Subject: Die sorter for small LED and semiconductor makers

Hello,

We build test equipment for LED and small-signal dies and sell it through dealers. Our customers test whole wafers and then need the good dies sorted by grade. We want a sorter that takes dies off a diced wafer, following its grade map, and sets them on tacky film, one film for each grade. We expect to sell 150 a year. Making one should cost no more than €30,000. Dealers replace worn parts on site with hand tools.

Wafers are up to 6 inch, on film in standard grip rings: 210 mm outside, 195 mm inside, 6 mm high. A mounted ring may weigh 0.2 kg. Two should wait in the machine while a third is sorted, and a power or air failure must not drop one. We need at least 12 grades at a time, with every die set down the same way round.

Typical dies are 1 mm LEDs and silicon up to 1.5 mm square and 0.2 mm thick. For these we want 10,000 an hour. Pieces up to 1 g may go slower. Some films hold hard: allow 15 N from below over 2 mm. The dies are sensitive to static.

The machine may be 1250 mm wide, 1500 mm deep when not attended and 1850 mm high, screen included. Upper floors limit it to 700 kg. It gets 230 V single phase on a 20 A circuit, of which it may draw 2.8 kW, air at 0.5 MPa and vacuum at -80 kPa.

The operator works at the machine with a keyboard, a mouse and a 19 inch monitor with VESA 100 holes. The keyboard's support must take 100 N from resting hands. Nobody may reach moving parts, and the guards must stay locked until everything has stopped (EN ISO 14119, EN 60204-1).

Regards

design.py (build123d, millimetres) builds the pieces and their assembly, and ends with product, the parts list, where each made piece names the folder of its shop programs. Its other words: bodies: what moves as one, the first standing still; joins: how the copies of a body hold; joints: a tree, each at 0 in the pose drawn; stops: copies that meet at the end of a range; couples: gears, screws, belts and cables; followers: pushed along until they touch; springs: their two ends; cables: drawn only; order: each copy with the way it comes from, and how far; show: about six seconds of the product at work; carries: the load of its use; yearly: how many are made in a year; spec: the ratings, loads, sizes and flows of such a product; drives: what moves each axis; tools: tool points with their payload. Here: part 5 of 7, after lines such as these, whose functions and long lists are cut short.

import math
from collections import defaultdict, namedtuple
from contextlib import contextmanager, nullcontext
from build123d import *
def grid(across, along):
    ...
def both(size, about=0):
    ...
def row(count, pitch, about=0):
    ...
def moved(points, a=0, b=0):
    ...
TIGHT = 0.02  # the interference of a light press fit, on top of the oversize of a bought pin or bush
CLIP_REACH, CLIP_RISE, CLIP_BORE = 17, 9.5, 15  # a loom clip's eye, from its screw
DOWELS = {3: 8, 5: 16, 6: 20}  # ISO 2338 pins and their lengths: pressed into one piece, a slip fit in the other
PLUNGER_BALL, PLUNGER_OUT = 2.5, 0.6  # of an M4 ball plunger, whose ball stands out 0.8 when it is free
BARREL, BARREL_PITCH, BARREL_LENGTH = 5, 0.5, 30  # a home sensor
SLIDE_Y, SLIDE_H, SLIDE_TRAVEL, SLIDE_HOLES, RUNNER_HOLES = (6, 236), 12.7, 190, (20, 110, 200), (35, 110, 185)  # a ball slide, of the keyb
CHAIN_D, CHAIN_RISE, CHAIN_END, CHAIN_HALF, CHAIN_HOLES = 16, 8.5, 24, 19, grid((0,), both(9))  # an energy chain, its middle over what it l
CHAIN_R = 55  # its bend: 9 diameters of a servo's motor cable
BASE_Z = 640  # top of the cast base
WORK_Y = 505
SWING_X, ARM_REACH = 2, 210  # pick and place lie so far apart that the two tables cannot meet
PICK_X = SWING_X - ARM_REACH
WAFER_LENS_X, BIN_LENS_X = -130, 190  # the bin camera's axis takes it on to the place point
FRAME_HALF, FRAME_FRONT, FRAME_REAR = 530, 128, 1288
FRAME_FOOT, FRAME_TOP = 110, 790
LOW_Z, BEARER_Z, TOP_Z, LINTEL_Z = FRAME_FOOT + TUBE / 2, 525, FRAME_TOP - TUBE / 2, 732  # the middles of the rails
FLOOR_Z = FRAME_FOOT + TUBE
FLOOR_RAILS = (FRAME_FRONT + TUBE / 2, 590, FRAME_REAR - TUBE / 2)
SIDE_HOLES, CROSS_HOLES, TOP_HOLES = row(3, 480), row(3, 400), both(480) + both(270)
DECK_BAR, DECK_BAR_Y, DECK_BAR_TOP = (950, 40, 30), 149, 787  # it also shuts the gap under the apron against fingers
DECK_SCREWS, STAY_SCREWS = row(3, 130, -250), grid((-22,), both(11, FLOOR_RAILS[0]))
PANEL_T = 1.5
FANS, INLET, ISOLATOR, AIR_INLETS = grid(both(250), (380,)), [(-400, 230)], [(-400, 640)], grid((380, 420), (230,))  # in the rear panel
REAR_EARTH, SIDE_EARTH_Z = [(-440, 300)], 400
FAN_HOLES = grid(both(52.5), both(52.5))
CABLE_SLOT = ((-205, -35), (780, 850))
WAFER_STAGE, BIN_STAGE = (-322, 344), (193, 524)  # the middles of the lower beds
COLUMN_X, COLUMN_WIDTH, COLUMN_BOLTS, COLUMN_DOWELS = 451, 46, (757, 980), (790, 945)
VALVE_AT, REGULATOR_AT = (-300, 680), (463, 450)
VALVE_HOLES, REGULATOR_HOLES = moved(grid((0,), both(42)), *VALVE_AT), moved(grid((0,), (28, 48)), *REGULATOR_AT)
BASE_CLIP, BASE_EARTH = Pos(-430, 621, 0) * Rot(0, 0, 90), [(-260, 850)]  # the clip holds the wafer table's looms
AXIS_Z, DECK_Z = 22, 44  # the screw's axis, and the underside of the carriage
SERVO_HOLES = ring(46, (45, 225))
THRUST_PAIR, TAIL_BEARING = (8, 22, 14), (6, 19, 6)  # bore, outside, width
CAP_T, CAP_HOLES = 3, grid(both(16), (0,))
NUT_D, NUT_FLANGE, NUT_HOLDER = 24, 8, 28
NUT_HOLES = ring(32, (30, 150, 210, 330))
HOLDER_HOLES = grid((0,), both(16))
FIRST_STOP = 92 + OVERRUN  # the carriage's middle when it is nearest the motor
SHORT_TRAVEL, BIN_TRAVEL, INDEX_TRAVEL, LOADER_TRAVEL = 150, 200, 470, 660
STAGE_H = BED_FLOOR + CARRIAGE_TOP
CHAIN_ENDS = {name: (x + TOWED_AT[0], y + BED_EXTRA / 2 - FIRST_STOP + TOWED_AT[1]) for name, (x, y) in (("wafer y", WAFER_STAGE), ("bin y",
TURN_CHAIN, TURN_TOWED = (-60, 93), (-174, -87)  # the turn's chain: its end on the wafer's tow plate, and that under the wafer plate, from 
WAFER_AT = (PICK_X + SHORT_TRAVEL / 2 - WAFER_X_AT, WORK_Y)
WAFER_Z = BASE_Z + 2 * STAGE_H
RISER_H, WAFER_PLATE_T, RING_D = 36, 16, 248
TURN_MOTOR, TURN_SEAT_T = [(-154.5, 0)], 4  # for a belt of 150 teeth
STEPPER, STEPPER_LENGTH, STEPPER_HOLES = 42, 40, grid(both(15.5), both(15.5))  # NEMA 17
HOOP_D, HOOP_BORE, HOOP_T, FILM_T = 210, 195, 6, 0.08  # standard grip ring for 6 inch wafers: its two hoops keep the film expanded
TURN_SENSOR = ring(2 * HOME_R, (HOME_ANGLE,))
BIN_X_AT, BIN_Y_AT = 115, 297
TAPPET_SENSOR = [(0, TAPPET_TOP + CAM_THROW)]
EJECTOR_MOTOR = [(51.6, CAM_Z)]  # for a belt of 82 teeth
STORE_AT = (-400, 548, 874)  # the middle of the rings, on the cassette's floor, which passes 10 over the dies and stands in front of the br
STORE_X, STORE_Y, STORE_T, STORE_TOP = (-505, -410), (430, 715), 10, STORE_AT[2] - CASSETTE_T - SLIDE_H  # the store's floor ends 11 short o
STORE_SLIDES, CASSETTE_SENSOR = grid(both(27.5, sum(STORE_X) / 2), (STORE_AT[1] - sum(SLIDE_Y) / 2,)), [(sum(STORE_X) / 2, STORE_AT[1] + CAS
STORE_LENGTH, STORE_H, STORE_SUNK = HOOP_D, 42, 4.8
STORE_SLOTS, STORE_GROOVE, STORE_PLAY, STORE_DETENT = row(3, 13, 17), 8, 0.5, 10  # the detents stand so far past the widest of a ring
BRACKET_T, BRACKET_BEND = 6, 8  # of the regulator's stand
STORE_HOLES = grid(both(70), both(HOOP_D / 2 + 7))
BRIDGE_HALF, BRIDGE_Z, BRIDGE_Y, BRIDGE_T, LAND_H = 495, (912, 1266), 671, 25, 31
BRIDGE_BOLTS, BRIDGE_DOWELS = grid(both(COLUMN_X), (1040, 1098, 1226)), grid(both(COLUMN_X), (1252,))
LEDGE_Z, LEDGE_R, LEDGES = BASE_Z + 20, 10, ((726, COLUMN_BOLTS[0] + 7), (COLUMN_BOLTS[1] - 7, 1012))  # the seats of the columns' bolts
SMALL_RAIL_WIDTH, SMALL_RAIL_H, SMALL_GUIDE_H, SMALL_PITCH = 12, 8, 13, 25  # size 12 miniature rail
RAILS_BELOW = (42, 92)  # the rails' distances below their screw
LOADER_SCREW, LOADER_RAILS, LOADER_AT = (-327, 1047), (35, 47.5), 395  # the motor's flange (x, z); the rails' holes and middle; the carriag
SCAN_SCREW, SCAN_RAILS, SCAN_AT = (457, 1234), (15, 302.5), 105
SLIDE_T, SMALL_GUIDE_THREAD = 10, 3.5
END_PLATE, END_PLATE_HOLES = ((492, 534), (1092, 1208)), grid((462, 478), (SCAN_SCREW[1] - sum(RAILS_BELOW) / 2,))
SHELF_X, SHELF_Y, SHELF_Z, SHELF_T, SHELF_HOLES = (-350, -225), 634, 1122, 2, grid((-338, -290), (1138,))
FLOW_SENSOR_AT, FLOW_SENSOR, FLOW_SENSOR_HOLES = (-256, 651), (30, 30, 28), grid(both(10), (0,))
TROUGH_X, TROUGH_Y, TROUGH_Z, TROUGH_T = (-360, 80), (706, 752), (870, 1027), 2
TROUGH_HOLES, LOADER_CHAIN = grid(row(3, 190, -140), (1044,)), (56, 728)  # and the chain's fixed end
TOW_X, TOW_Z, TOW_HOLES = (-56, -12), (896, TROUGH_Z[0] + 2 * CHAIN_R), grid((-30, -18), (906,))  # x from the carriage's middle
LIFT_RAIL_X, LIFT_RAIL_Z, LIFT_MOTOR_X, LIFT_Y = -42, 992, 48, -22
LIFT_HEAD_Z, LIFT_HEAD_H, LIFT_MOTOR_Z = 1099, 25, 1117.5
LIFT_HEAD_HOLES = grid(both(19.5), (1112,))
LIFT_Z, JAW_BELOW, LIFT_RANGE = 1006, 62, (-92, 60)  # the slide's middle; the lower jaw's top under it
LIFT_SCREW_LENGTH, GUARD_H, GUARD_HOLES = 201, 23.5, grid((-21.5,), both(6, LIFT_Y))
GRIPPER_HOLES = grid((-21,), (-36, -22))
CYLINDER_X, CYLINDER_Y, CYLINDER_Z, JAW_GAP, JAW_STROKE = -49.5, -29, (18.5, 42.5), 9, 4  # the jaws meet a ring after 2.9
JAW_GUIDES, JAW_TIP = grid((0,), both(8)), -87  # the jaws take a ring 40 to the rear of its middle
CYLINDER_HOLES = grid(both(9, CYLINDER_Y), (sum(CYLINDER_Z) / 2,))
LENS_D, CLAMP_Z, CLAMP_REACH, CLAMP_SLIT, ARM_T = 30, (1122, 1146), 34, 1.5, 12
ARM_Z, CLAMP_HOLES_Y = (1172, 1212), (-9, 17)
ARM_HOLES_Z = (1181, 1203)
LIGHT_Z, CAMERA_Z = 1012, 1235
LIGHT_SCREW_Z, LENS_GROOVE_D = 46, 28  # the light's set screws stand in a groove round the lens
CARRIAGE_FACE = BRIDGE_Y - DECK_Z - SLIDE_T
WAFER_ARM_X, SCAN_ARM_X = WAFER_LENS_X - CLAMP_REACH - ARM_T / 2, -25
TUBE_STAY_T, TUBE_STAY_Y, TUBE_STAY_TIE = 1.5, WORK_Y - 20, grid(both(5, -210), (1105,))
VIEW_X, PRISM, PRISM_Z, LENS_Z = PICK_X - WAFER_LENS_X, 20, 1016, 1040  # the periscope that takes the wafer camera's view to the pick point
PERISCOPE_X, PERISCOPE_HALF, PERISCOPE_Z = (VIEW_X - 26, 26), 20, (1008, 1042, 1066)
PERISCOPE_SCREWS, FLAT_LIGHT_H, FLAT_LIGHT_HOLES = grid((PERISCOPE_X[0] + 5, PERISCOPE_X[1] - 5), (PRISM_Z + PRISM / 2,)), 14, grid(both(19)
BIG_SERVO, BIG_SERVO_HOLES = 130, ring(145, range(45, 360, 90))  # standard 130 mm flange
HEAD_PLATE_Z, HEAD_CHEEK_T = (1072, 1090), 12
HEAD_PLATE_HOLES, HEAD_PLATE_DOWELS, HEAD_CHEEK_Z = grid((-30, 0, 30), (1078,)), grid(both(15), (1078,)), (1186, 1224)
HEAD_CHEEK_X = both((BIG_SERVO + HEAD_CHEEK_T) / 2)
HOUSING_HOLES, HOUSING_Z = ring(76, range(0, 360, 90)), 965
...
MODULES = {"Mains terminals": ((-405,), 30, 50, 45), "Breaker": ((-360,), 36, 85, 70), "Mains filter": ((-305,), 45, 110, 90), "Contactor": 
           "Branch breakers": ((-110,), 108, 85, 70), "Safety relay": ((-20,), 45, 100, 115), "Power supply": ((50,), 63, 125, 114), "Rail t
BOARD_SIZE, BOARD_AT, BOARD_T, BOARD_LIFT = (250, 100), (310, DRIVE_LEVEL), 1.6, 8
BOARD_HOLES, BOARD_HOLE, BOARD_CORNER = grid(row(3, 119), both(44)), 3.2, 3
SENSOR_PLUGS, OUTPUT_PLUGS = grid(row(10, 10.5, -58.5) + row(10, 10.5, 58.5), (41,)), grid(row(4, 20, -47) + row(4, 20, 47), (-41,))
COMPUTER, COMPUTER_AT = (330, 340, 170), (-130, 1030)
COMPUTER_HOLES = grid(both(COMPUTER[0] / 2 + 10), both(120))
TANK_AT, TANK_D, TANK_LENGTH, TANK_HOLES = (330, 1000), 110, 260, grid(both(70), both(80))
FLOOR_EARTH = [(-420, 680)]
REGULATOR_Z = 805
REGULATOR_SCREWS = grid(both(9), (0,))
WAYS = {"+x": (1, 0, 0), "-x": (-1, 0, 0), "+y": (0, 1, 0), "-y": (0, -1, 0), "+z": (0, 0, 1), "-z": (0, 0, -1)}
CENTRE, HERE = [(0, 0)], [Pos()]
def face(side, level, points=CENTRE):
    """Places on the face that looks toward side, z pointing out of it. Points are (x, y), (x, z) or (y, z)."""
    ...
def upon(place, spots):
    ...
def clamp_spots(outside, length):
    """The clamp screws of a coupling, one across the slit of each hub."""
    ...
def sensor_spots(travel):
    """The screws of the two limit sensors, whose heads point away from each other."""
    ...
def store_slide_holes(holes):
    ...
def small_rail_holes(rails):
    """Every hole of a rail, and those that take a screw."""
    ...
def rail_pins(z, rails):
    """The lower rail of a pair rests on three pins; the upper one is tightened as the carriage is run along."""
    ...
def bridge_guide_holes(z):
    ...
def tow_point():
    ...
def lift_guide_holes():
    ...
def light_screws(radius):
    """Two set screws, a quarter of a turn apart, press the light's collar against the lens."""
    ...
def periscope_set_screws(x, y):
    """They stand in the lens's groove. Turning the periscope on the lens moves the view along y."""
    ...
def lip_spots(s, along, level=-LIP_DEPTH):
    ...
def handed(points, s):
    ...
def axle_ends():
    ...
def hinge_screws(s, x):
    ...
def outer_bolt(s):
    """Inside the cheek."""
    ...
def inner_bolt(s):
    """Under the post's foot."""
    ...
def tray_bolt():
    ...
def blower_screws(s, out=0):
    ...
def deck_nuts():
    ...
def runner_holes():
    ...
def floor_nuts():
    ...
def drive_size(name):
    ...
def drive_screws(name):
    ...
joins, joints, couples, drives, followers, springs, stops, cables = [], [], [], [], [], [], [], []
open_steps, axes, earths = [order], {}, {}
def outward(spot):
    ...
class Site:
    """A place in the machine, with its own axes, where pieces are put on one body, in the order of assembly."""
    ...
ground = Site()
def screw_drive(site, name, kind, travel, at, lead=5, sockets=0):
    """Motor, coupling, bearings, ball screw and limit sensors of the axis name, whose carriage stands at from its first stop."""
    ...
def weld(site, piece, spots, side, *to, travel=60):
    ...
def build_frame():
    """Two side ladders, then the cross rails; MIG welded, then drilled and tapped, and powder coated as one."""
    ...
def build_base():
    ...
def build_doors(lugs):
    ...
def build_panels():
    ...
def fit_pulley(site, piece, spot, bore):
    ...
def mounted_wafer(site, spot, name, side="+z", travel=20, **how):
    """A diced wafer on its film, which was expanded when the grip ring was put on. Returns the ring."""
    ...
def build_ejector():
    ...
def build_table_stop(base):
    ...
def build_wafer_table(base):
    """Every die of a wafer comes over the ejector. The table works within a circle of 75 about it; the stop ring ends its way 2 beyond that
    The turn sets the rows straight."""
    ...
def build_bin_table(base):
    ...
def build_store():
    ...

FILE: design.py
def build_cassette():
    """A drawer that its slides keep captive. Pulled out, it is filled from its right side, through the left bay. Two ball plungers hold each ring against its stop."""
    drawer = ground.on("cassette")
    cassette = drawer.on(at=Pos(*STORE_AT))
    mouth = math.sqrt(((HOOP_D + PLUNGER_BALL) / 2) ** 2 - STORE_DETENT ** 2) - PLUNGER_BALL / 2 + PLUNGER_OUT
    with cassette.bench("cassette", "-y", 260):
        cassette.put("Cassette floor")
        drawer.put("Slide runner", face("+z", STORE_TOP, STORE_SLIDES), "-z", 20)
        drawer.screws("M4x6", face("-z", STORE_TOP + SLIDE_H - 1.5, store_slide_holes(RUNNER_HOLES)), "Button")
        sides = cassette.put("Store side", [Rot(0, 0, a) * Pos(0, HOOP_D / 2, 0) for a in (0, 180)], travel=50)
        cassette.screws("M4x40", face("+z", STORE_H - STORE_SUNK, STORE_HOLES))
        for k, z in enumerate(STORE_SLOTS):
            if k:  # the ring of the lowest slot is on the table
                hoop = mounted_wafer(cassette, Pos(0, 0, z), f"stored wafer {k}", "+x", 225)
                joins.extend([hoop, side, "rests"] for side in sides)
            for s, side in ((1, "+y"), (-1, "-y")):
                cassette.plunger(face(side, s * mouth, [(STORE_DETENT, z + HOOP_T / 2)])[0])
    ground.joint("cassette", "slide", "cassette", "-y", (STORE_SLIDES[1][0], STORE_AT[1], STORE_TOP + SLIDE_H / 2), range=[0, SLIDE_TRAVEL], holds_by="hand")


def bridge_axis(name, screw, way, rails, rail, kind, travel, at, lead):
    """Rails, blocks and screw drive of an axis on the bridge. Returns a site at floor level under the middle of its carriage's face, with the machine's axes."""
    x, z = screw
    middle, land = x + way * (FIRST_STOP + at), BRIDGE_Y - LAND_H
    levels = [z - below for below in RAILS_BELOW]
    ground.dowels("Bridge-1", face("-y", land, rail_pins(z, rails)), 3, 2, "glue")
    ground.put(rail, face("-y", land, grid((rails[1],), levels)), "-y", 40)
    ground.screws("M3x10", face("-y", land - SMALL_RAIL_H + 4.5, grid(small_rail_holes(rails)[1], levels)))
    ground.on(name).put("Long block 12", face("-y", land, grid((middle,), levels)), "+x", 520 - middle)
    screw_drive(ground.on(at=Plane((x, BRIDGE_Y, z), x_dir=(way, 0, 0), z_dir=(0, -1, 0)).location), name, kind, travel, at, lead, 90 - 90 * way)
    return ground.on(name, Pos(middle, CARRIAGE_FACE, 0))


def screw_on_carriage(site, z):
    site.screws("M3x10", face("-y", 3, bridge_guide_holes(z)))
    site.screws("M5x12", face("-y", 5.5, moved(HOLDER_HOLES, 0, z)))


def build_loader():
    site = bridge_axis("traverse", LOADER_SCREW, 1, LOADER_RAILS, "Loader rail", "Loader", LOADER_TRAVEL, LOADER_AT, 10)
    site.put("Loader carriage", side="-y", travel=40)
    screw_on_carriage(site, LOADER_SCREW[1])
    with site.bench("tow arm", path=[[0, 5, 0], [0, 0, -3], [0, 400, 0]]):
        site.put("Tow arm")
        site.chain_end(Pos(*tow_point(), TOW_Z[1]), "M4x6")
    site.screws("M4x10", face("-y", 4.5, TOW_HOLES))
    slide, spindle, rotor = site.on("lift", Pos(0, 0, LIFT_Z)), site.on("lift screw"), site.on("lift rotor")
    upright, half, screw_at, motor_at = Rot(0, 0, 90), NUT_HOLDER / 2, [(0, LIFT_Y)], [(LIFT_MOTOR_X, LIFT_Y)]
    site.put("Lift rail", [face("-y", 0, [(LIFT_RAIL_X, LIFT_RAIL_Z)])[0] * upright], "-y", 30)
    site.screws("M3x10", face("-y", 4.5 - SMALL_RAIL_H, grid((LIFT_RAIL_X,), row(8, SMALL_PITCH, LIFT_RAIL_Z))))
    slide.put("Short block 12", [face("-y", 0, [(LIFT_RAIL_X, 0)])[0] * upright], travel=105)
    grip = slide.on(at=Pos(0, 0, -JAW_BELOW))
    jaw = grip.on("jaw", Pos(CYLINDER_X, CYLINDER_Y, 0))
    with site.bench("lift drive", "-y", 25):
        screw, nut = spindle.lay("Lift screw", face("-z", LIFT_HEAD_Z, screw_at)) + slide.lay("Lift nut", face("-z", half, screw_at))
        site.step([screw, nut])
        slide.put("Lift slide", side="-z", travel=140)
        spindle.put("Stop washer", face("-z", LIFT_HEAD_Z - LIFT_SCREW_LENGTH, screw_at), "-z", 10)
        spindle.screws("M5x8", face("-z", LIFT_HEAD_Z - LIFT_SCREW_LENGTH - 1.2, screw_at), "Button")
        slide.screws("M4x16", face("+z", half + NUT_FLANGE, moved(NUT_HOLES, *screw_at[0])))
        with site.bench("lift cap", travel=70):
            cap = site.put("Bearing cap", face("-z", LIFT_HEAD_Z, screw_at))
            site.put("Bumper", face("-z", LIFT_HEAD_Z - CAP_T, screw_at), "-z", 20, ("glue", cap))
        site.unit("Thrust outer ring", "Thrust inner ring", spindle.body, face("+z", LIFT_HEAD_Z, screw_at), travel=50)
        spindle.put("Screw lock nut", face("+z", LIFT_HEAD_Z + THRUST_PAIR[2], screw_at), travel=35)
        site.put("Lift head", travel=50)
        site.screws("M3x8", face("-z", LIFT_HEAD_Z - CAP_T, moved(CAP_HOLES, *screw_at[0])))
        motor = site.unit("Braked motor", "Braked shaft", rotor.body, face("+z", LIFT_MOTOR_Z, motor_at), "-z", 40)
        top = LIFT_HEAD_Z + LIFT_HEAD_H + 1
        site.screws("M4x16", face("-z", LIFT_MOTOR_Z - 5, moved(SERVO_HOLES, *motor_at[0])))
        site.nuts("Nut M4", face("+z", top - 1, moved(SERVO_HOLES, *motor_at[0])))
        wheels = [fit_pulley(part, piece, face("+z", top, at)[0] * Rot(0, 0, -90), bore) for part, piece, at, bore in ((spindle, "Screw pulley", screw_at, 6), (rotor, "Lift pulley", motor_at, 8))]
        band = site.put("Lift belt", face("+z", top + 7.5, screw_at), in_place="wound")
        site.put("Belt guard", [Pos(0, 0, top - 1)], travel=25)
        site.screws("M3x25", face("+z", top - 1 + GUARD_H - 3.5, GUARD_HOLES))
    site.screws("M4x40", face("-y", 2 * LIFT_Y + 13, LIFT_HEAD_HOLES))
    slide.screws("M3x12", face("-y", -22, lift_guide_holes()))
    with site.bench("gripper", "-y", 50):
        grip.put("Gripper body")
        with site.bench("jaw and cylinder", "-x", 50):
            cylinder = grip.unit("Jaw cylinder", "Jaw rod", jaw.body, [Pos(CYLINDER_X, CYLINDER_Y, CYLINDER_Z[0])])
            jaw.put("Upper jaw", [Pos(0, 0, JAW_GAP)], "-z")
            jaw.screws("M3x8", face("-z", JAW_GAP + 3.2, JAW_GUIDES))
        grip.screws("M3x12", face("+x", -30, CYLINDER_HOLES))
    slide.screws("M4x14", face("-z", -half - 6, GRIPPER_HOLES))
    site.joint("lift", "slide", "lift", "+z", (0, LIFT_Y, LIFT_Z), range=list(LIFT_RANGE), after={"traverse": -100})  # between the tables; over them it stops where the jaw takes a ring
    site.joint(spindle.body, "hinge", spindle.body, "+z", (*screw_at[0], LIFT_HEAD_Z))
    site.joint(rotor.body, "hinge", rotor.body, "+z", (*motor_at[0], LIFT_MOTOR_Z))
    grip.joint("jaw", "slide", "jaw", "-z", (CYLINDER_X, CYLINDER_Y, CYLINDER_Z[0]), range=[0, JAW_STROKE])
    couples.append({"follows": spindle.body, "drive": "lift", "ratio": -72, "between": [screw, nut], "unit": True})
    couples.append({"follows": rotor.body, "drive": spindle.body, "between": wheels, "belt": band})
    drives.append({"joint": "lift", "by": motor, "rated": 340, "peak": 1000, "speed": 250, "brake": True})
    drives.append({"joint": "jaw", "by": cylinder, "rated": 45, "peak": 50, "speed": 50})


def fit_camera(site, side):
    """site is at the lens; the arm stands on that side of it."""
    middle = sum(CLAMP_Z) / 2
    holder = site.on(at=Pos(0, 0, middle) * Rot(0, 90 - 90 * side, 0))
    clamp = holder.put("Lens clamp", side="-x", travel=30)
    if side < 0:
        ground.put("Tube stay", side="-x", travel=20)
    holder.screws("M4x20", face("+x", CLAMP_REACH + ARM_T + TUBE_STAY_T * (side < 0), grid(CLAMP_HOLES_Y, (0,))))
    lens = site.lay("Zoom lens") + site.lay("Focus ring")
    site.step(lens, travel=130)
    joins.append([clamp, lens[0], "clamp"])
    holder.screws("M4x20", face("-y", -10, [(-22, 0)]))
    site.put("Camera", [Pos(0, 0, CAMERA_Z)], travel=10)


def build_camera_axis():
    site = bridge_axis("camera", SCAN_SCREW, -1, SCAN_RAILS, "Camera rail", "Short", SHORT_TRAVEL, SCAN_AT, 5)
    with site.bench("camera carriage", "-y", 30):
        site.put("Camera carriage")
        site.put("Camera arm", [Pos(SCAN_ARM_X, WORK_Y - CARRIAGE_FACE, 0)], "-y")
        site.screws("M5x14", face("+y", SLIDE_T - 5.5, grid((SCAN_ARM_X,), ARM_HOLES_Z)))
    screw_on_carriage(site, SCAN_SCREW[1])
    ground.put("End plate", [Pos(0, BRIDGE_Y - LAND_H, 0)], "-y", 30)
    ground.screws("M4x8", face("-y", BRIDGE_Y - LAND_H - 1.5, END_PLATE_HOLES), "Button")


def build_cameras():
    """Each camera's cross-hair is taught on a mark that the nozzle leaves."""
    site, screw_top = ground.on("camera", Pos(BIN_LENS_X, WORK_Y, 0)), LENS_GROOVE_D / 2 + 8 - TIGHT
    fit_camera(site, 1)
    site.put("Ring light", [Pos(0, 0, LIGHT_Z)], "-z", 40)
    for spot in upon(Pos(0, 0, LIGHT_Z), light_screws(screw_top)):
        site.screws("M4x8", [spot], "Set")
    ground.put("Camera spacer", [Pos(WAFER_ARM_X, 0, 0)], "-y", 30)
    ground.put("Camera arm", [Pos(WAFER_ARM_X, WORK_Y, 0)], "-y", 30)
    ground.screws("M5x90", face("+y", BRIDGE_Y + BRIDGE_T, grid((WAFER_ARM_X,), ARM_HOLES_Z)))
    site, low, middle = ground.on(at=Pos(WAFER_LENS_X, WORK_Y, 0)), PERISCOPE_Z[0], PRISM_Z + PRISM / 2
    fit_camera(site, -1)
    with site.bench("periscope", "-z", 40):
        body = site.put("Periscope body")
        site.put("Prism", [Pos(0, 0, middle), Pos(VIEW_X, 0, middle) * Rot(0, 180, 0)], "-y", 35, ("glue", body))
        site.put("Periscope cover", [Pos(0, -PERISCOPE_HALF, 0)], "-y", 20)
        site.screws("M3x8", face("-y", -PERISCOPE_HALF - 1.5, PERISCOPE_SCREWS), "Button")
        site.put("Flat light", [Pos(VIEW_X, 0, low)], "-z", 20)
        site.screws("M3x16", face("-z", low - FLAT_LIGHT_H + 3, moved(FLAT_LIGHT_HOLES, VIEW_X)))
    for spot in periscope_set_screws(screw_top, screw_top):
        site.screws("M4x8", [spot], "Set", travel=15)


def blower_place(s):
    y, z, tilt = BLOWERS[s]
    return Pos(s * BLOWER_X, y, z) * Rot(tilt, 0, 0)


def conduit_clips():
    """On the head bracket, and on the stay behind the left blower."""
    return [Pos(SWING_X, WORK_Y, 0) * face("-y", HEAD_BRACKET_Y, CONDUIT_CLIP)[0] * Rot(0, 0, -90), blower_place(-1) * face("+x", CONDUIT_STAY_X, CONDUIT_STAY_CLIP)[0] * Rot(0, 0, 115)]


def lead_clips():
    """The two ends of the arm's loop: on the hub, and on the head bracket."""
    return upon(Pos(SWING_X, WORK_Y, 0), upon(Rot(0, 0, -90), face("+y", 17, HUB_CLIP)) + face("-y", HEAD_BRACKET_Y, BRACKET_CLIP))

def build_head():
    site = ground.on(at=Pos(SWING_X, WORK_Y, 0))
    swing = site.on("swing", Rot(0, 0, -90))
    arm, (rear, seat_x), plate_top = swing.on("nozzle"), HUB_LEG, HEAD_PLATE_Z[1]
    upright = Rot(0, 0, 90)
    with site.bench("head", "-y", 120):
        housing, (lower, upper) = site.put("Spindle housing"), SPINDLE_BEARINGS_Z
        with site.bench("head spindle", "-z", 100):  # pressed into the housing by a split ring between the spindle's flange and the outer ring
            spindle = swing.put("Spindle")
            rings = [site.unit("Spindle outer ring", "Spindle inner ring", "swing", [Pos(0, 0, lower)])]  # pressed on by its inner ring, with the flange on the anvil
        rings.append(site.unit("Spindle outer ring", "Spindle inner ring", "swing", [Pos(0, 0, upper)]))  # pressed by both rings at once, while the split ring carries the housing
        joins.extend([ring_copy, seat_copy, "press"] for pair in rings for ring_copy, seat_copy in zip(pair, (housing, spindle)))
        swing.put("Spindle nut", [Pos(0, 0, upper + SPINDLE_BEARING[2])])
        hub = site.on("swing", Pos(0, 0, 1008))
        clutch = hub.put("Swing coupling", join=("clamp", spindle))
        plate = site.put("Head plate", travel=30)
        site.screws("M5x18", face("-z", HEAD_PLATE_Z[0] - 8, HOUSING_HOLES))
        motor = site.unit("Swing motor", "Swing shaft", "swing", [Pos(0, 0, plate_top)], travel=70)
        joins.append([clutch, motor[1], "clamp"])
        site.screws("M8x25", face("+z", plate_top + 12, BIG_SERVO_HOLES))
        hub.screws("M4x16", clamp_spots(*SWING_COUPLING))
        with site.bench("swing hub", "-z", 20):
            swing.put("Swing hub")
            swing.put("Arm rail", [face("+x", seat_x, [(0, ARM_GUIDE_Z)])[0] * upright], "+x", 30)
            swing.screws("M3x8", face("+x", seat_x + 3, grid((0,), row(3, 20, ARM_GUIDE_Z))))
            coil = swing.lay("Coil magnet", [Pos(COIL_X, 0, HUB_Z[0])]) + arm.lay("Voice coil", [Pos(COIL_X, 0, SWING_ARM_Z[1])])
            swing.step(coil, "-z", 30)
            swing.screws("M4x12", face("+z", HUB_Z[1], [(COIL_X, 0)]))
            swing.nuts("Spring anchor", face("-z", HUB_Z[0], [(SPRING_X, 0)]))
            ground.on("swing").lead_clip(lead_clips()[0], "M3x8")
        swing.screws("M4x16", face("-z", HUB_Z[0], HUB_HOLES), travel=80)
        swing.put("Lift encoder", [Pos(seat_x, 0, 0)], "+y", 30)
        swing.screws("M2.5x10", face("+x", seat_x + 4, [(13.5, 926)]))
        guide = arm.put("Arm block", [face("+x", seat_x, [(0, ARM_GUIDE_Z)])[0] * upright], "-z", 50)
        pegs = swing.screws("M3x16", face("-x", rear, ARM_STOPS))
        eye = SWING_ARM_Z[1] + ANCHOR_EYE
        spring = swing.put("Arm spring", [Pos(SPRING_X, 0, eye)], "-z", 60)  # hung on the hub now, and hooked to the arm once that is on
        with site.bench("swing arm", "-z", 50):
            blade = arm.put("Swing arm")
            arm.nuts("Spring anchor", face("+z", SWING_ARM_Z[1], [(SPRING_X, 0)]))
            arm.put("Lift scale", [Pos(seat_x + 10, 11, 0)], "+y", 10, ("glue", blade))
            arm.put("Nozzle", [Pos(ARM_REACH, 0, NOZZLE_TIP)], "-z", 30)
            arm.screws("M3x4", face("+x", ARM_REACH + 5.75, [(0, SWING_ARM_Z[0] + 4)]), "Set")
        arm.screws("M3x8", face("+x", seat_x + 10 + UPRIGHT_T, [(b, ARM_GUIDE_Z + a) for a, b in ARM_GUIDE_HOLES]))
        arm.screws("M3x12", face("-z", SWING_ARM_Z[0] + 3, [(COIL_X, 0)]))
        for s, x in zip(HANDS, HEAD_CHEEK_X):
            site.dowels(plate, face(OUT[s], s * BIG_SERVO / 2, HEAD_PLATE_DOWELS), 5)
            wall = site.put("Head cheek", [Pos(x, 0, 0)], OUT[s], 30)
            site.screws("M5x20", face(OUT[s], s * (BIG_SERVO / 2 + HEAD_CHEEK_T), HEAD_PLATE_HOLES))
            site.dowels(wall, face("+y", BRIDGE_Y - WORK_Y, [(x, sum(HEAD_CHEEK_Z) / 2)]), 5)
            site.put("Swing buffer", face("-y", BUFFER_AT[0], [(x, BUFFER_AT[1])]), "-y", 15)
    site.screws("M6x35", face("+y", BRIDGE_Y + BRIDGE_T - WORK_Y, grid(HEAD_CHEEK_X, HEAD_CHEEK_Z)))
    with site.bench("head bracket", "-y", 40):
        site.put("Head bracket")
        site.put("Head valve", face("-y", HEAD_BRACKET_Y, [HEAD_VALVE_AT]), "-y", 20)
        site.screws("M3x20", face("-y", HEAD_BRACKET_Y - HEAD_VALVE[2], moved(HEAD_VALVE_HOLES, *HEAD_VALVE_AT)))
        ground.lead_clip(lead_clips()[1], "M3x6")
        ground.clips(conduit_clips()[:1], "M4x6")
    site.screws("M4x10", face("-y", -BIG_SERVO / 2 - HEAD_BRACKET_T, HEAD_BRACKET_HOLES), "Button")
    site.joint("swing", "hinge", "swing", "+z", (0, 0, HOUSING_Z), range=[-90, 90])
    swing.joint("nozzle", "slide", "nozzle", "+z", (seat_x, 0, ARM_GUIDE_Z), range=list(NOZZLE_RANGE))
    springs.append({"copy": spring, "from": ["swing", swing.point(SPRING_X, 0, eye + ARM_SPRING)], "to": ["nozzle", swing.point(SPRING_X, 0, eye)]})
    stops.extend({"joint": "nozzle", "at": at, "between": [guide, peg]} for at, peg in zip(NOZZLE_RANGE, pegs))
    drives.append({"joint": "swing", "by": motor, "rated": 8.3, "peak": 23, "speed": 6500})
    drives.append({"joint": "nozzle", "by": coil, "rated": 6, "peak": 18, "speed": 300})


def build_columns(base):
    """Each column is located by a dowel at the front, and clocked by a diamond pin at the rear, whose lands stand across the line between the two."""
    front, rear = COLUMN_DOWELS
    ground.dowels(base, face("+z", BASE_Z, grid(both(COLUMN_X), (front,))), 6)
    ground.put("Diamond pin", face("+z", BASE_Z - DOWELS[6] / 2, grid(both(COLUMN_X), (rear,))), travel=DOWELS[6] + 3, join=("press", base))
    for column, spot in zip(ground.put("Column", [Pos(x, 0, 0) for x in both(COLUMN_X)]), face("-y", BRIDGE_Y + BRIDGE_T, BRIDGE_DOWELS)):
        ground.dowels(column, [spot], 6)
    for s in HANDS:
        for y, aside in zip(COLUMN_BOLTS, ([-s * 60, 0, 0], [0, 30, 0])):
            ground.screws("M8x30", face("+z", LEDGE_Z, [(s * COLUMN_X, y)]), path=[[0, 0, 37], aside, [0, 0, 700]])


def bridge_clips():
    return face("-y", BRIDGE_Y, HOSE_CLIP)[0] * Rot(0, 0, 90), face("+y", BRIDGE_Y + BRIDGE_T, REAR_CLIP)[0]


def build_bridge():
    ground.put("Bridge", side="-y")
    ground.screws("M8x30", face("-y", BRIDGE_Y + 9, BRIDGE_BOLTS))
    ground.put("Duct cover", face("-y", BRIDGE_Y, [LEFT_DUCT]), "-y")
    ground.screws("M4x8", face("-y", BRIDGE_Y - 1.5, moved(DUCT_HOLES, *LEFT_DUCT)), "Button")
    for spot in bridge_clips():
        ground.clips([spot])
    with ground.bench("flow sensor", "-y", 50):
        ground.put("Sensor shelf")
        ground.put("Flow sensor", [Pos(*FLOW_SENSOR_AT, SHELF_Z)], travel=30)
        ground.screws("M3x8", face("-z", SHELF_Z - SHELF_T, moved(FLOW_SENSOR_HOLES, *FLOW_SENSOR_AT)), "Button")
    ground.screws("M4x8", face("-y", BRIDGE_Y - SHELF_T, SHELF_HOLES), "Button")
    with ground.bench("trough", "+y", 80):
        ground.clinch(ground.put("Chain trough"), face("-z", TROUGH_Z[0] - TROUGH_T, moved(CHAIN_HOLES, *LOADER_CHAIN)))
        ground.chain_end(Pos(*LOADER_CHAIN, TROUGH_Z[0]), "M4x8")
    ground.screws("M4x8", face("+y", BRIDGE_Y + BRIDGE_T + TROUGH_T, TROUGH_HOLES), "Button")


def fit_bolt(name, t, spot, after, **how):
    """A solenoid bolt behind a sheet of that thickness. It is thrown once its guard stands as after says, and springs back when its current is cut."""
    site = ground.on(at=spot)
    unit = site.unit("Bolt case", "Guard bolt", name, travel=12, **how)
    site.screws("M4x6" if t < 3 else "M4x8", face("-z", -t, BOLT_SCREWS), "Button")
    site.joint(name, "slide", name, "-z", range=[0, BOLT_STROKE], after=after)
    drives.append({"joint": name, "by": unit, "rated": 5, "peak": 12, "speed": 200})


def shut(s):
    return {HANDS[s].lower() + " pull": COVER_TRAVEL, HANDS[s].lower() + " cover": SLOPE}


def build_cheek(s):
    with ground.bench(f"{HANDS[s]} wall", OUT[s], 200):
        wall = ground.put(f"{HANDS[s]} cheek")
        with ground.bench(f"{HANDS[s]} rib", IN[s], 80):
            rib = ground.put("Wall rib", [face(IN[s], s * WALL_X, [(0, RIB_Z)])[0] * Rot(0, 0, -90)])
            ground.clinch(rib, face(OUT[s], s * (WALL_X - RIB_H + HOOD_T), grid(RIB_HOLES, (RIB_Z,))))
        joins.append([rib, wall, "weld"])  # spot welds
        weld(ground, "Side ledge", [Pos(0, sum(LEDGE_Y) / 2, APRON_Z[1]) * Rot(0, 0, 90 - 90 * s)], IN[s], wall, travel=80)
        ground.clinch(wall, face(OUT[s], s * (ROOF_HALF + HOOD_T), ROOF_SCREWS))
        ground.clinch(wall, face("-y", HOOD_REAR - HOOD_T, handed(REAR_SCREWS, s)))
        ground.clinch(wall, face(IN[s], s * WALL_X, APRON_SCREWS))
        ground.earth(f"{HANDS[s]} cheek", face("+z", FRAME_TOP + HOOD_T, handed(CHEEK_EARTH, s))[0] * Rot(0, 0, 90 * s), wall, HOOD_T)
        ground.put(f"{HANDS[s]} nose", side=outward(ON_SLOPE * Rot(90, 0, 0)), travel=40)
        ground.put("Tapping screw", lip_spots(s, [NOSE_SCREW]), outward(ON_SLOPE), 14)
        ground.put("Cover switch", [lip_spots(s, [SWITCH_AT], -LIP_DEPTH - HOOD_T)[0] * Rot(0, 0, 90 - 90 * s)], IN[s], 40)
        ground.screws("M3x8", lip_spots(s, both(15, SWITCH_AT)), "Button")
        fit_bolt(HANDS[s].lower() + " outer bolt", HOOD_T, outer_bolt(s), shut(s), path=[[s * (BOLT_PROUD + 0.2), 0, 0], [0, 120, 50], [-s * 100, 0, 0]])
        build_blower(s)
        if s > 0:
            ground.studs(wall, face("+x", HOOD_HALF, moved(DUCT_HOLES, *RIGHT_DUCT)))
            ground.put("Duct cover", face("-x", WALL_X, [RIGHT_DUCT]), "-x")
            ground.nuts("Nut M4", face("-x", WALL_X - 1.5, moved(DUCT_HOLES, *RIGHT_DUCT)))
    ground.screws("M5x10", face("+z", FRAME_TOP + HOOD_T, handed(CHEEK_SCREWS, s)), "Button")


def build_blower(s):
    site = ground.on(at=blower_place(s))
    ground.put(f"{HANDS[s]} blower stay", side=IN[s], travel=80)
    ground.screws("M4x10", face(IN[s], s * (WALL_X - RIB_H - STAY_T), grid(RIB_HOLES, (RIB_Z,))), "Button")
    site.whole(("Blower case", "Blower core"), side=IN[s], travel=70)
    site.screws("M4x10", blower_screws(s, STAY_T), "Button")
    if s < 0:
        site.put("Conduit stay", side="+y", travel=20)
        site.screws("M4x8", blower_screws(-s, CONDUIT_STAY_T), "Button")
        ground.clips(conduit_clips()[1:], "M4x6")


def cover_site(s):
    return ground.on(at=Pos(s * sum(COVER_X) / 2, AXLE_Y, AXLE_Z))


def fit_shoes(s, v, **how):
    """The two shoes on the side v of a cover's slider."""
    slider = cover_site(s).on(HANDS[s].lower() + " axle")
    shoes = slider.put("Cover shoe", face(OUT[v], v * SLIDER_HALF, grid(SHOES_Y, (0,))), OUT[v], 35, **how)
    slider.screws("M4x16", face(IN[v], v * (SLIDER_HALF - SLIDER_T), [p for y in SHOES_Y for p in moved(SHOE_HOLES, y)]))
    return shoes


def build_cover(s):
    """Goes up under the roof, and is hung in the inner track; its outer shoes follow once the roof is on."""
    name, top, site = HANDS[s].lower(), COVER_TOP - AXLE_Z - HOOD_T, cover_site(s)
    axle, leaf = site.on(name + " axle"), site.on(name + " cover")
    ground.studs("Roof-1", face(OUT[s], s * ROOF_HALF, REST))
    with site.bench(name + " cover", path=[[-s * 10, 0, 0], [0, 0, -100]]):
        cover = leaf.put("Bay cover")
        if s < 0:
            weld(leaf, "Cover skirt", [Pos(0, SKIRT_Y - COVER_LENGTH, top)], "-z", cover)
        leaf.put("Cover window", [Pos(0, 0, top)], "-z", 40, ("glue", cover))
        leaf.put("Switch key", [Pos(s * (COVER_HALF - HOOD_T), KEY_Y, 0) * Rot(0, 0, 90 - 90 * s)], "-z", 40)
        leaf.screws("M4x6", face(OUT[s], s * COVER_HALF, moved(KEY_HOLES, KEY_Y)), "Button")
        inserts = []
        for v in (s, -s):
            inserts.append(leaf.unit("Hinge case", "Hinge core", axle.body, [Pos(v * (COVER_HALF - HOOD_T - 10), 0, 0)], "-z", 30))
            leaf.screws("M4x8", hinge_screws(v, COVER_HALF), "Button")
        axle.put("Cover slider", side="+y", travel=40)
        axle.put("Cover axle", face("+x", 0), "+x", 450)
        for end in upon(face("+x", 0)[0], axle_ends()):
            axle.put("Axle washer", [end], outward(end), 10)
            axle.screws("M4x8", [end * Pos(0, 0, 1)], "Button")
    with ground.bench(name + " track", path=[[-s * 5, 0, 0], [0, 0, -100]]):
        track = ground.put(f"{HANDS[s]} track")
        ground.clinch(track, face("-z", ROOF_Z - 2 * ROOF_T, handed(TRACK_SCREWS, s)))
        ground.studs(track, face(IN[s], s * (TRACK_X - ROOF_T), REST))
    ground.screws("M4x8", face("+z", ROOF_Z, handed(TRACK_SCREWS, s)), "Button")
    front, rear = fit_shoes(s, -s)
    for x, v in ((s * (ROOF_HALF - ROOF_T), s), (s * TRACK_X, -s)):
        ground.put("Cover rest", face(IN[v], x, REST), IN[v], 12)
    site.joint(name + " pull", "slide", axle.body, "-y", range=[0, COVER_TRAVEL], holds_by="hand")
    axle.joint(name + " cover", "hinge", leaf.body, "+x", range=[0, SLOPE], after={name + " pull": COVER_TRAVEL}, holds_by=inserts[0])
    stops.extend({"joint": name + " pull", "at": at, "between": [shoe, track]} for at, shoe in ((0, rear), (COVER_TRAVEL, front)))
    stops.append({"joint": name + " cover", "at": SLOPE, "between": [cover, f"{HANDS[s]} cheek-1"]})


def build_roof():
    with ground.bench("post foot", outward(ON_SLOPE)):
        foot = ground.put("Post foot")
        weld(ground, "Post tongue", [ON_FOOT], outward(ON_FOOT), foot)
        for s in HANDS:
            ground.clinch(foot, face(IN[s], s * (FOOT_HALF - HOOD_T), POST_SCREW))
    ground.screws("M4x6", face("+x", FOOT_HALF, FOOT_SCREWS), "Button")
    with ground.bench("roof", travel=420):
        roof = ground.put("Roof")
        ground.clinch(roof, face("-z", ROOF_Z - ROOF_T, STAND_HOLES))
        ground.studs(roof, face("+z", ROOF_Z, POST_STUDS))
        ground.put("Grommet", face("+z", ROOF_Z, LEAD_HOLE), travel=10)
        ground.earth("roof", face("-z", ROOF_Z - ROOF_T, ROOF_EARTH)[0] * Rot(0, 0, 180), roof, ROOF_T)
        for s in HANDS:
            build_cover(s)
        ground.put("Post", path=[[0, 0, -9], [0, -100, -82]])
        ground.nuts("Nut M4", face("-z", ROOF_Z - ROOF_T - HOOD_T, POST_STUDS))
    for s in HANDS:
        ground.screws("M4x8", face(IN[s], s * (ROOF_HALF - ROOF_T), ROOF_SCREWS[1:]), "Button")
        ground.screws("M4x8", face(IN[s], s * (ROOF_HALF - ROOF_T), ROOF_SCREWS[:1]), "Button", path=[[-s * 14, 0, 0], [0, 600, 0], [0, 0, -60]])
        fit_shoes(s, s, path=[[s * 31, 0, 0], [0, 0, -60], [-s * 100, 0, 0], [0, 450, 0]])
    for s in HANDS:
        ground.put("Post spacer", face(OUT[s], s * FOOT_HALF, POST_SCREW), (0, 1, -1), 30)
        ground.screws("M4x12", face(OUT[s], s * POST_HALF, POST_SCREW), "Button")


def build_apron():
    with ground.bench("apron end", "-y", 240):
        end = ground.put("Apron end")
        weld(ground, "Bay wall", HERE, "+x", end)
        fit_bolt("tray bolt", APRON_T, tray_bolt(), {"tray": TRAY_WORK})
    with ground.bench("apron", "-y", 240):
        apron = ground.put("Apron")
        plate = weld(ground, "Control plate", HERE, "-y", apron)
        weld(ground, "Control skirt", [Pos(LOBE_X, 0, LOBE_Z[0] + 3)], "-z", plate)
        weld(ground, "Apron stay", [Pos(0, 0, APRON_Z[0] + APRON_T)], "+y", apron, travel=100)
        sill = weld(ground, "Sill", HERE, "+z", apron)
        stay = weld(ground, "Post stay", HERE, "+z", apron)
        weld(ground, "Bolt stay", HERE, outward(ON_SLOPE), stay, weld(ground, "Bay guard", HERE, "-x", apron))
        for s in HANDS:
            fit_bolt(HANDS[s].lower() + " inner bolt", POST_STAY_T, inner_bolt(s), shut(s))
        ground.earth("apron", face("+z", APRON_Z[0] + APRON_T, APRON_EARTH)[0] * Rot(0, 0, 90), apron, APRON_T)
        ground.clinch(sill, face("-z", SILL_Z - HOOD_T, FIXTURE_HOLES))
        fixture = ground.put("Sill fixture", [Pos(0, 0, SILL_Z)], travel=20)
        ground.screws("M4x12", face("+z", SILL_Z + FIXTURE_H - 5, FIXTURE_HOLES))
        ground.put("Fixture pad", [Pos(FIXTURE_X, 123, SILL_Z + 4)], travel=15, join=("glue", fixture))
        fit_controls()
    for s in HANDS:
        ground.screws("M4x8", face(OUT[s], s * APRON_HALF, APRON_SCREWS), "Button")
    ground.screws("M5x14", face("+z", APRON_Z[0] + APRON_T + 3, STAY_SCREWS), "Button")


def build_monitor():
    site = ground.on(at=ON_MONITOR)
    ground.put("Monitor stand")
    ground.screws("M4x10", face("+z", ROOF_Z + STAND_T, STAND_HOLES), "Button")
    site.whole(("Monitor", "Screen"), side="-y")
    site.screws("M4x10", face("+y", MONITOR[1] + STAND_T, VESA), "Button")
    with ground.bench("hood back", "+y", 100):
        ground.earth("hood back", face("-y", HOOD_REAR, BACK_EARTH)[0] * Rot(0, 0, 180), ground.put("Hood back", [Pos(0, HOOD_REAR, 0)]), HOOD_T)
    ground.screws("M4x8", face("+y", HOOD_REAR + HOOD_T, REAR_SCREWS + handed(REAR_SCREWS, -1)), "Button")


def fit_controls():
    for at, parts in ((EMO, ("Stop collar", "Stop mushroom")), (TWIN, ("Twin button", "Start cap", "Stop cap"))):
        ground.whole(parts, face("-y", -APRON_T, at)[0], "-y", 25)
        ground.nuts("Contact block", face("+y", 0, at))
    for at, piece in ((LAMP, "Power lamp"), (ESD, "Strap socket")):
        ground.put(piece, face("-y", -APRON_T, at), "-y", 25)
        ground.nuts("Thin nut M8", face("+y", 0, at))
    ground.put("USB socket", face("-y", APRON_T, [USB]), "+y", 20)
    ground.screws("M3x6", face("-y", 0, moved(USB_HOLES, *USB)), "Button")


def build_deck():
    top = DECK_BAR_TOP + DECK_T
    with ground.bench("deck", travel=30):
        deck = ground.put("Deck")
        ground.clinch(deck, face("-z", DECK_BAR_TOP, deck_nuts()))
        ground.put("Slide track", face("+z", top, grid(SLIDE_X, (0,))))
        ground.screws("M4x8", face("+z", top + 1.5, grid(SLIDE_X, SLIDE_HOLES)), "Button")
    ground.screws("M5x10", face("+z", top, grid(DECK_SCREWS, (FLOOR_RAILS[0],))), "Button")


def build_tray():
    tray, low, shelf_z = ground.on("tray"), TRAY_FLOOR, TRAY_Z[1]
    cup = tray.on(at=Pos(*CUP_AT, TRAY_Z[2] - TRAY_T - CUP_H))
    with tray.bench("tray", "-y", 100):
        floor = tray.put("Tray floor")
        tray.clinch(floor, face("+z", low + TRAY_T, runner_holes()))
        rest = weld(tray, "Keyboard bed", HERE, "+z", floor)
        shelf = weld(tray, "Mouse shelf", HERE, "+z", floor)
        with tray.bench("tray shell", travel=110):
            shell = tray.put("Tray shell")
            weld(cup, "Joystick cup", HERE, "-z", shell, travel=110)
        joins.extend([shell, other, "weld"] for other in (floor, shelf))
        tray.put("Tray grommet", face("+y", TRAY_Y[1], TRAY_LEADS), "+y", 10)
        cup.put("Joystick", [Pos(0, 0, CUP_FLOOR)], travel=40)
        tray.put("Slide runner", face("+z", low - SLIDE_H, grid(SLIDE_X, (-TRAY_OUT,))), "-z", 20)
        tray.screws("M4x8", face("-z", low - 1.5, runner_holes()), "Button")
    pad = tray.put("Mouse pad", [Pos(0, 0, shelf_z)], "-y", 200, ("glue", shelf))
    tray.put("Keyboard", [Pos(sum(KEY_WINDOW[0]) / 2, sum(KEY_WINDOW[1]) / 2, KEYBOARD_Z)], travel=40, join=("rests", rest))
    joins.append([tray.whole(("Mouse", "Mouse wheel"), Pos(*MOUSE_AT, shelf_z + PAD_H) * Rot(0, 0, MOUSE_HEADING)), pad, "rests"])
    ground.joint("tray", "slide", "tray", "+y", (SLIDE_X[0], 50, low - 4), range=[TRAY_WORK, TRAY_OUT], holds_by="hand")


def build_electrics():
    top, site = FLOOR_Z + FLOOR_T, ground.on(at=ON_PLATE)
    with ground.bench("floor", path=[[0, 0, 5], [0, -1200, 0]]):
        floor = ground.put("Cabinet floor")
        ground.clinch(floor, face("-z", FLOOR_Z, floor_nuts()))
        ground.earth("floor", face("+z", top, FLOOR_EARTH)[0], floor, FLOOR_T)
    ground.screws("M5x10", face("+z", top, grid(CROSS_HOLES, FLOOR_RAILS[::2])), "Button")
    for piece, at, holes in (("Computer", COMPUTER_AT, COMPUTER_HOLES), ("Vacuum tank", TANK_AT, TANK_HOLES)):
        ground.put(piece, [Pos(*at, top)], travel=60)
        ground.screws("M4x10", face("+z", top + 3, moved(holes, *at)), "Button")
    with ground.bench("mounting plate", path=[[0, 0, 4], [0, -500, 0]]):
        plate = ground.put("Mounting plate")
        site.put("Standoff", face("+z", -PLATE_T, moved(BOARD_HOLES, *BOARD_AT)), "-z", 15, ("press", plate))
        for piece, names in (("Servo drive", SERVO_AXES), ("Swing drive", ["swing"]), ("Stepper drive", ["wafer turn", "ejector"]), ("Coil amplifier", ["nozzle"])):
            site.put(piece, [Pos(DRIVE_X[name], DRIVE_LEVEL, 0) for name in names], travel=20)
        site.screws("M4x8", face("+z", 3, [p for name in DRIVE_X for p in drive_screws(name)]), "Button")
        rail = site.put("Mounting rail", [Pos(0, RAIL_LEVEL, 0)])
        site.screws("M4x6", face("+z", 1, DIN_HOLES), "Button")
        for piece, (places_x, width, *_) in MODULES.items():
            for x in places_x:
                site.put(piece, [Pos(x, RAIL_LEVEL, 0)], "+x", DIN_RAIL[1] - x + width / 2 + 5, ("clamp", rail))
        site.earth("plate", face("+z", 0, PLATE_EARTH)[0] * Rot(0, 0, -90))
        site.put("Interface board", [Pos(*BOARD_AT, BOARD_LIFT)])
        site.screws("M3x8", face("+z", BOARD_LIFT + BOARD_T, moved(BOARD_HOLES, *BOARD_AT)), "Button")
    ground.screws("M5x12", face("+z", top + PLATE_T, grid(CROSS_HOLES, FLOOR_RAILS[1:2])), "Button")


def build_air():
    ground.put("Valve block", [Pos(*VALVE_AT, BASE_Z)])
    ground.screws("M5x25", face("+z", BASE_Z + 18, VALVE_HOLES))
    ground.put("Regulator stand")
    ground.screws("M5x14", face("+z", BASE_Z + BRACKET_T, REGULATOR_HOLES))
    ground.whole(("Regulator", "Regulator knob"), Pos(*REGULATOR_AT, REGULATOR_Z), "-y")
    ground.screws("M4x12", face("+y", REGULATOR_AT[1] + BRACKET_T, moved(REGULATOR_SCREWS, REGULATOR_AT[0], REGULATOR_Z)), "Button")


def build_rear_panel():
    outside = FRAME_REAR + PANEL_T
    with ground.bench("rear panel", "+y", 100):
        ground.earth("rear panel", face("-y", FRAME_REAR, REAR_EARTH)[0], ground.put("Rear panel", [Pos(0, FRAME_REAR, 0)]), PANEL_T)
        ground.put("Fan", face("-y", FRAME_REAR, FANS), "-y")
        ground.screws("M4x8", face("+y", outside, [p for fan in FANS for p in moved(FAN_HOLES, *fan)]), "Button")
        for piece, nut, at in (("Isolator handle", "Isolator", ISOLATOR), ("Cable gland", "Panel nut M22", INLET), ("Air inlet", "Panel nut M16", AIR_INLETS)):
            ground.put(piece, face("+y", outside, at), "+y", 25)
            ground.nuts(nut, face("-y", FRAME_REAR, at))
    ground.screws("M5x8", face("+y", outside, grid(row(2, 700) + [-100, 100], (LOW_Z, TOP_Z))), "Button")


door_lugs = build_frame()
build_electrics()
cast_base = build_base()
build_air()
build_bin_table(cast_base)
build_ejector()
build_table_stop(cast_base)
build_wafer_table(cast_base)
build_store()
build_columns(cast_base)
build_bridge()
build_camera_axis()
build_loader()
build_cameras()
build_head()
build_cassette()
build_deck()
for hand in HANDS:
    build_cheek(hand)
build_apron()
build_tray()
build_roof()
build_monitor()
build_doors(door_lugs)
build_panels()


# ---------------------------------------------------------------- cables and tubes where the covers hide them
# Supply rails
#   230 V, 20 A (2.5 mm2): gland, isolator, terminals, 20 A breaker with earth-leakage trip, filter. From the filter through a 6 A breaker to computer, monitor and 24 V supply,
#     and through two contactors in series to a 10 A breaker for the seven small servo drives (1.5 mm2) and a 16 A breaker for the swing's (2.5 mm2).
#   24 V, 10 A: from that supply through fused terminals to the interface board (2 A), safety relay with its five bolts (0.3 A each), blowers, fans and lamp,
#     and through the third poles of both contactors to two stepper drives (1.7 A each) and the coil amplifier (1 A).
#   Earth: from the terminals to a stud or screw of its own on frame, base, mounting plate, floor, rear panel, hood back, roof, apron, each side panel, each cheek and each door.
#   12 V and 5 V: from the computer, over their own leads, to cameras, keyboard, mouse and joystick.
#   Air at 0.5 MPa through the regulator, and vacuum at -80 kPa through the tank, to the valve block; from there to jaw and ejector cap, and both on to the head's valves.
#     The vacuum stands at those all the time, through the flow sensor. The jaw's valve is open at rest and stands behind a non-return valve, so when power or air fails the jaw keeps its ring only while the trapped air lasts.
# Loads and inputs
#   Each servo has a motor cable (0.75 mm2; the swing's 2.5 mm2) and an encoder cable from its own drive; steppers and voice coil likewise. A bus lead joins computer and drives.
#   Two lights, four valves (jaw, cap, nozzle's vacuum, nozzle's puff) and the requests to bolt the covers and the tray hang on the eight outputs of the interface board.
#   On its twenty inputs hang twelve limit sensors, the home sensors of ejector, wafer turn and cassette, the pressure, vacuum and flow sensors, and the safety relay's two status lines.
#   Stop button, twin button, cover switches and the contacts of the bolts go to the safety relay, on two channels each. It gives the drives torque only with both covers shut and all five bolts thrown.
#     On a stop it has the drives brake, and 0.2 s later takes their torque off through their safety inputs and drops both contactors, whose mirror contacts it watches. Only then does it release the bolts.
#   The lift's brake is fed through the safety relay and the brake output of the lift's drive, so that it sets when either lets go.
BLACK_LEAD, GREY_LEAD, CLEAR_TUBE, BLUE_TUBE, EARTH_LEAD = "black rubber", "#9a9c9e plastic", "#d5d8d6 plastic", "#2a7fd0 plastic", "#7ea62a plastic"
LANES = [(0, 0, 0), (6, 6, 0), (6, 0, 6), (0, 6, 6), (-6, -6, 0), (-6, 0, 6)]  # leads of a loom, side by side
slot_places = [(column, level) for level in range(5) for column in range(15)]
sensor_plugs, output_plugs, computer_plugs = list(SENSOR_PLUGS), list(OUTPUT_PLUGS), grid(row(10, 28, COMPUTER_AT[0]), (133, 117))
via = ground.via


def cable(d, finish, way):
    """Along the corners of way, each rounded to its own radius, or else from five diameters or more before the corner, where the runs are long enough."""
    way = [p for p, before in zip(way, [None, *way]) if not before or (p[1] - before[1]).length > 0.5]
    runs = [b[1] - a[1] for a, b in zip(way, way[1:])]
    through = [(*way[0][:2], runs[0])]
    for (body, corner, radius), before, after in zip(way[1:], runs, runs[1:]):
        cut = radius * math.tan(math.radians(before.get_angle(after) / 2)) or min(max(5 * d, 0.3 * min(before.length, after.length, 110)), 0.48 * before.length, 0.48 * after.length)
        through += [(body, corner - before.normalized() * cut, before), (body, corner + after.normalized() * cut, after)]
    through.append((*way[-1][:2], runs[-1]))
    through = [p for p, before in zip(through, [None, *through]) if not before or (p[1] - before[1]).length > 0.2]
    cables.append({"d": d, "finish": finish, "through": [[body, [round(v, 1) for v in p], [round(v, 3) for v in heading.normalized()]] for body, p, heading in through]})


def shifted(way, *by):
    return [(body, p + Vector(*by), radius) for body, p, radius in way]


def lane(way, k, spread=1):
    """In a chain or a hose the leads lie closer."""
    return shifted(way, Vector(LANES[k]) * spread)


def through_clip(spot, shift=-3, half=30, eye=(CLIP_REACH, CLIP_RISE), body="frame"):
    """The straight stretch of a loom in a clip's eye; the shift brings the middle of four lanes into it."""
    return shifted(Site(spot, body).via(*((eye[0], y, eye[1]) for y in both(half))), shift, shift, shift)

def chain(body, moving, under, fixed, side, travel):
    """An energy chain from its moving end on body to its fixed end on under. Its bow lies to that side, and rolls half the travel. Returns the bow, for the leads in it."""
    moving, fixed, out = Vector(moving), Vector(fixed), Vector(WAYS[side])
    radius, link = (moving.Z - fixed.Z) / 2, out * CHAIN_END / 2
    middle = (moving + fixed) / 2 + link + out * (travel / 4 + 5 + radius)
    bow = [(body, middle + Vector(0, 0, radius), radius), (under, middle - Vector(0, 0, radius), radius)]
    cable(CHAIN_D, BLACK_LEAD, [(body, moving + link, 0), *bow, (under, fixed + link, 0)])
    return bow


def drive_plug(name, k):
    """k counts from the top: motor, encoder, bus, supply; 1.5 is the safety plug."""
    _, height, depth = drive_size(name)
    return DRIVE_X[name], PLATE_Y - depth - 8, DRIVE_LEVEL + (1.5 - k) * height / 4


def terminal(module, end, k=0, copy=0):
    """On the upper (1) or lower (-1) row of a module, k places from its middle."""
    places_x, _, height, depth = MODULES[module]
    return places_x[copy] + 6 * k, PLATE_Y - depth + 12, RAIL_LEVEL + end * (height / 2 - 6)


def board_plug(at):
    return BOARD_AT[0] + at[0], PLATE_Y - BOARD_LIFT - BOARD_T, BOARD_AT[1] + at[1]


def computer_plug():
    x, z = computer_plugs.pop(0)
    return x, COMPUTER_AT[1] - COMPUTER[1] / 2 - 6, FLOOR_Z + FLOOR_T + z


def into(plug, y):
    """The last stretch to a plug; all plugs face the doors."""
    return via((plug[0], y, plug[2]), plug)


def next_input():
    return board_plug(sensor_plugs.pop(0))


def next_output():
    return board_plug(output_plugs.pop(0))


def down_the_slot(d, finish, way, plug):
    """On from the end of way, down through the base, and to a plug in the cabinet."""
    column, level = slot_places.pop(0)
    x, y, z, last = CABLE_SLOT[0][1] - 15 - 10 * column, CABLE_SLOT[1][0] + 12 + 11 * level, 556 - 11 * level, way[-1][1]
    way = way + via((x, y, max(last.Z, BASE_Z + 30)))
    if plug[1] > y:
        return cable(d, finish, way + via((x, y, 420)) + into(plug, 810))
    ahead = 355 - 4 * column
    cable(d, finish, way + via((x, y, z), (x, ahead, z), (plug[0], ahead, z - 25)) + into(plug, ahead))


def wire_axis(name, onward, finish=BLACK_LEAD, reach=56, spread=1):
    """Motor, encoder and limit sensors of a screw drive; onward is their common way to the slot."""
    site, travel, sockets = axes[name]
    side = -1 if sockets else 1
    for k, (x, out, d) in enumerate(((-30, reach, 6), (-71, reach - 4, 5))):
        down_the_slot(d, finish, site.via((x, 28 * side, AXIS_Z), (x, out * side, AXIS_Z)) + lane(onward, k, spread), drive_plug(name, k))
    for k, ((x, y), way) in enumerate(zip(sensor_spots(travel), (1, -1))):
        level = 2 + 3 * k
        lead = site.via((x + 8 * way, y, 3), (x + 18 * way, y, 3), (x + 24 * way, 29.7, level), (-12, 29.7, level))
        lead += site.via((-12, 29.7, 45 + level), (-12, -reach, 45 + level)) if sockets else site.via((-14, reach, 5 + level))
        down_the_slot(2.5, GREY_LEAD, lead + lane(onward, 2 + k, spread), next_input())


def table_chain(name, at, travel):
    (x, y), low = CHAIN_ENDS[name], BASE_Z + CHAIN_RISE
    return chain(name, (x, y + travel / 2 - at, low + 2 * CHAIN_R), "frame", (x, y, low), "+y", travel)


def wire_tables():
    low, high = BASE_Z + CHAIN_RISE, BASE_Z + CHAIN_RISE + 2 * CHAIN_R
    wire_axis("wafer y", via((-264, 598, 660), (-165, 598, 660), (-160, 720, 664)), GREY_LEAD)
    (x, y), bed = CHAIN_ENDS["wafer y"], Site(body="wafer y")
    onward = table_chain("wafer y", SHORT_TRAVEL / 2, SHORT_TRAVEL) + via((x, y - 50, low), (x - 55, y - 50, low), (x - 45, 560, low))
    onward += through_clip(Pos(0, 0, BASE_Z) * BASE_CLIP, -1, 40)[::-1] + via((-392, 755, 675), (-240, 775, 675))
    wire_axis("wafer x", bed.via((-160, 397, 730), (-370, 397, 730), (x, 397, high)) + onward, GREY_LEAD, spread=0.4)
    table, (towed_x, y) = Site(body="wafer x"), moved([TURN_TOWED], *WAFER_AT)[0]
    upper, lower = WAFER_Z + RISER_H - CHAIN_RISE, BASE_Z + STAGE_H + CHAIN_RISE
    loop = table.via((towed_x - 40, y, upper)) + chain("wafer x", (towed_x, y, upper), "wafer y", (WAFER_STAGE[0] + TURN_CHAIN[0], y, lower), "+x", SHORT_TRAVEL)
    loop += bed.via((x, y, lower), (x, y, high)) + onward
    x, (sensor,) = WAFER_AT[0] + TURN_MOTOR[0][0], moved(TURN_SENSOR, *WAFER_AT)
    for k, finish in enumerate((GREY_LEAD, BLACK_LEAD)):
        lead = table.via((x - 4 + 8 * k, WORK_Y - 27, 786), (x - 4 + 8 * k, WORK_Y - 52 - 6 * k, 786), (towed_x - 40, WORK_Y - 52 - 6 * k, upper))
        down_the_slot(5, finish, lead + lane(loop, 4 + k, 0.4), drive_plug("wafer turn", k))
        socket = PICK_X + EJECTOR_MOTOR[0][0] + STEPPER / 2 + 6
        down_the_slot(5, finish, via((socket, 527, 681 + 8 * k), (socket + 20 + 6 * k, 527, 681 + 8 * k), (socket + 15 + 6 * k, 720, 690)), drive_plug("ejector", k))
    down_the_slot(3, GREY_LEAD, table.via((*sensor, 811), (*sensor, 790), (sensor[0] - 20, 391, 790), (towed_x - 40, 391, upper)) + lane(loop, 1, 0.4), next_input())
    level = BASE_Z + TAPPET_SENSOR[0][1]
    down_the_slot(3, GREY_LEAD, via((PICK_X - 6.5 - BARREL_LENGTH, WORK_Y, level), (-258, WORK_Y, level), (-250, 600, 720), (-240, 720, 710)), next_input())
    wire_axis("bin y", via((130, 985, 664), (20, 985, 664), (0, 880, 664)))
    x, y = CHAIN_ENDS["bin y"]
    onward = table_chain("bin y", BIN_Y_AT, INDEX_TRAVEL) + via((x, y - 50, low), (x - 62, y - 50, low), (x - 62, 800, low), (-20, 810, 664))
    wire_axis("bin x", Site(body="bin y").via((10, 522, 742), (x, 522, high)) + onward, spread=0.4)
    (sensor,), level = CASSETTE_SENSOR, STORE_TOP + SLIDE_H - 1 - BARREL_LENGTH
    down_the_slot(3, GREY_LEAD, via((*sensor, level), (*sensor, level - 25), (-395, 660, 790), (-385, 750, 720)), next_input())


def wire_loader():
    """Its leads pass under the bridge on the tow arm, and into the chain."""
    loader, lift, x, (fixed, y) = Site(body="traverse"), Site(body="lift"), LOADER_SCREW[0] + FIRST_STOP + LOADER_AT, LOADER_CHAIN
    low, high = TROUGH_Z[0] + CHAIN_RISE, TOW_Z[1] + CHAIN_RISE
    bow = chain("traverse", (x + tow_point()[0], y, high), "frame", (fixed, y, low), "-x", LOADER_TRAVEL)
    way = loader.via((x - 21, 655, 902), (x - 21, 700, 902), (x - 10, y, 905), (x - 10, y, high)) + bow + via((115, y, low), (115, 790, low + 5))
    for k, (z, d, plug) in enumerate(((1092, 6, drive_plug("lift", 0)), (1007, 5, drive_plug("lift", 1)), (1084, 4, terminal("Safety relay", 1, 3)))):  # motor, encoder, brake
        down_the_slot(d, BLACK_LEAD, loader.via((x + 76, 595, z), (x + 96, 595, z)) + lane(loader.via((x + 96, 600, 940), (x + 20, 638, 903)) + way, k, 0.4), plug)
    port = lift.via((x + CYLINDER_X - 14, 588, 979.5), (x - 85, 588, 979.5)) + loader.via((x - 85, 600, 1030), (x - 80, 622, 960), (x - 62, 634, 918))
    cable(4, BLUE_TUBE, port + lane(way, 3, 0.4) + via((-100, 775, 880), (-245, 770, 720), (-245, 675, 690)) + valve_port(-1))


def bolt_lead(spot, end):
    """Out of that end of a solenoid's case."""
    return Site(spot).via(*((end * (BOLT_CASE[0] / 2 + out), 0, BOLT_CASE[2] - 8) for out in (0, 27)))
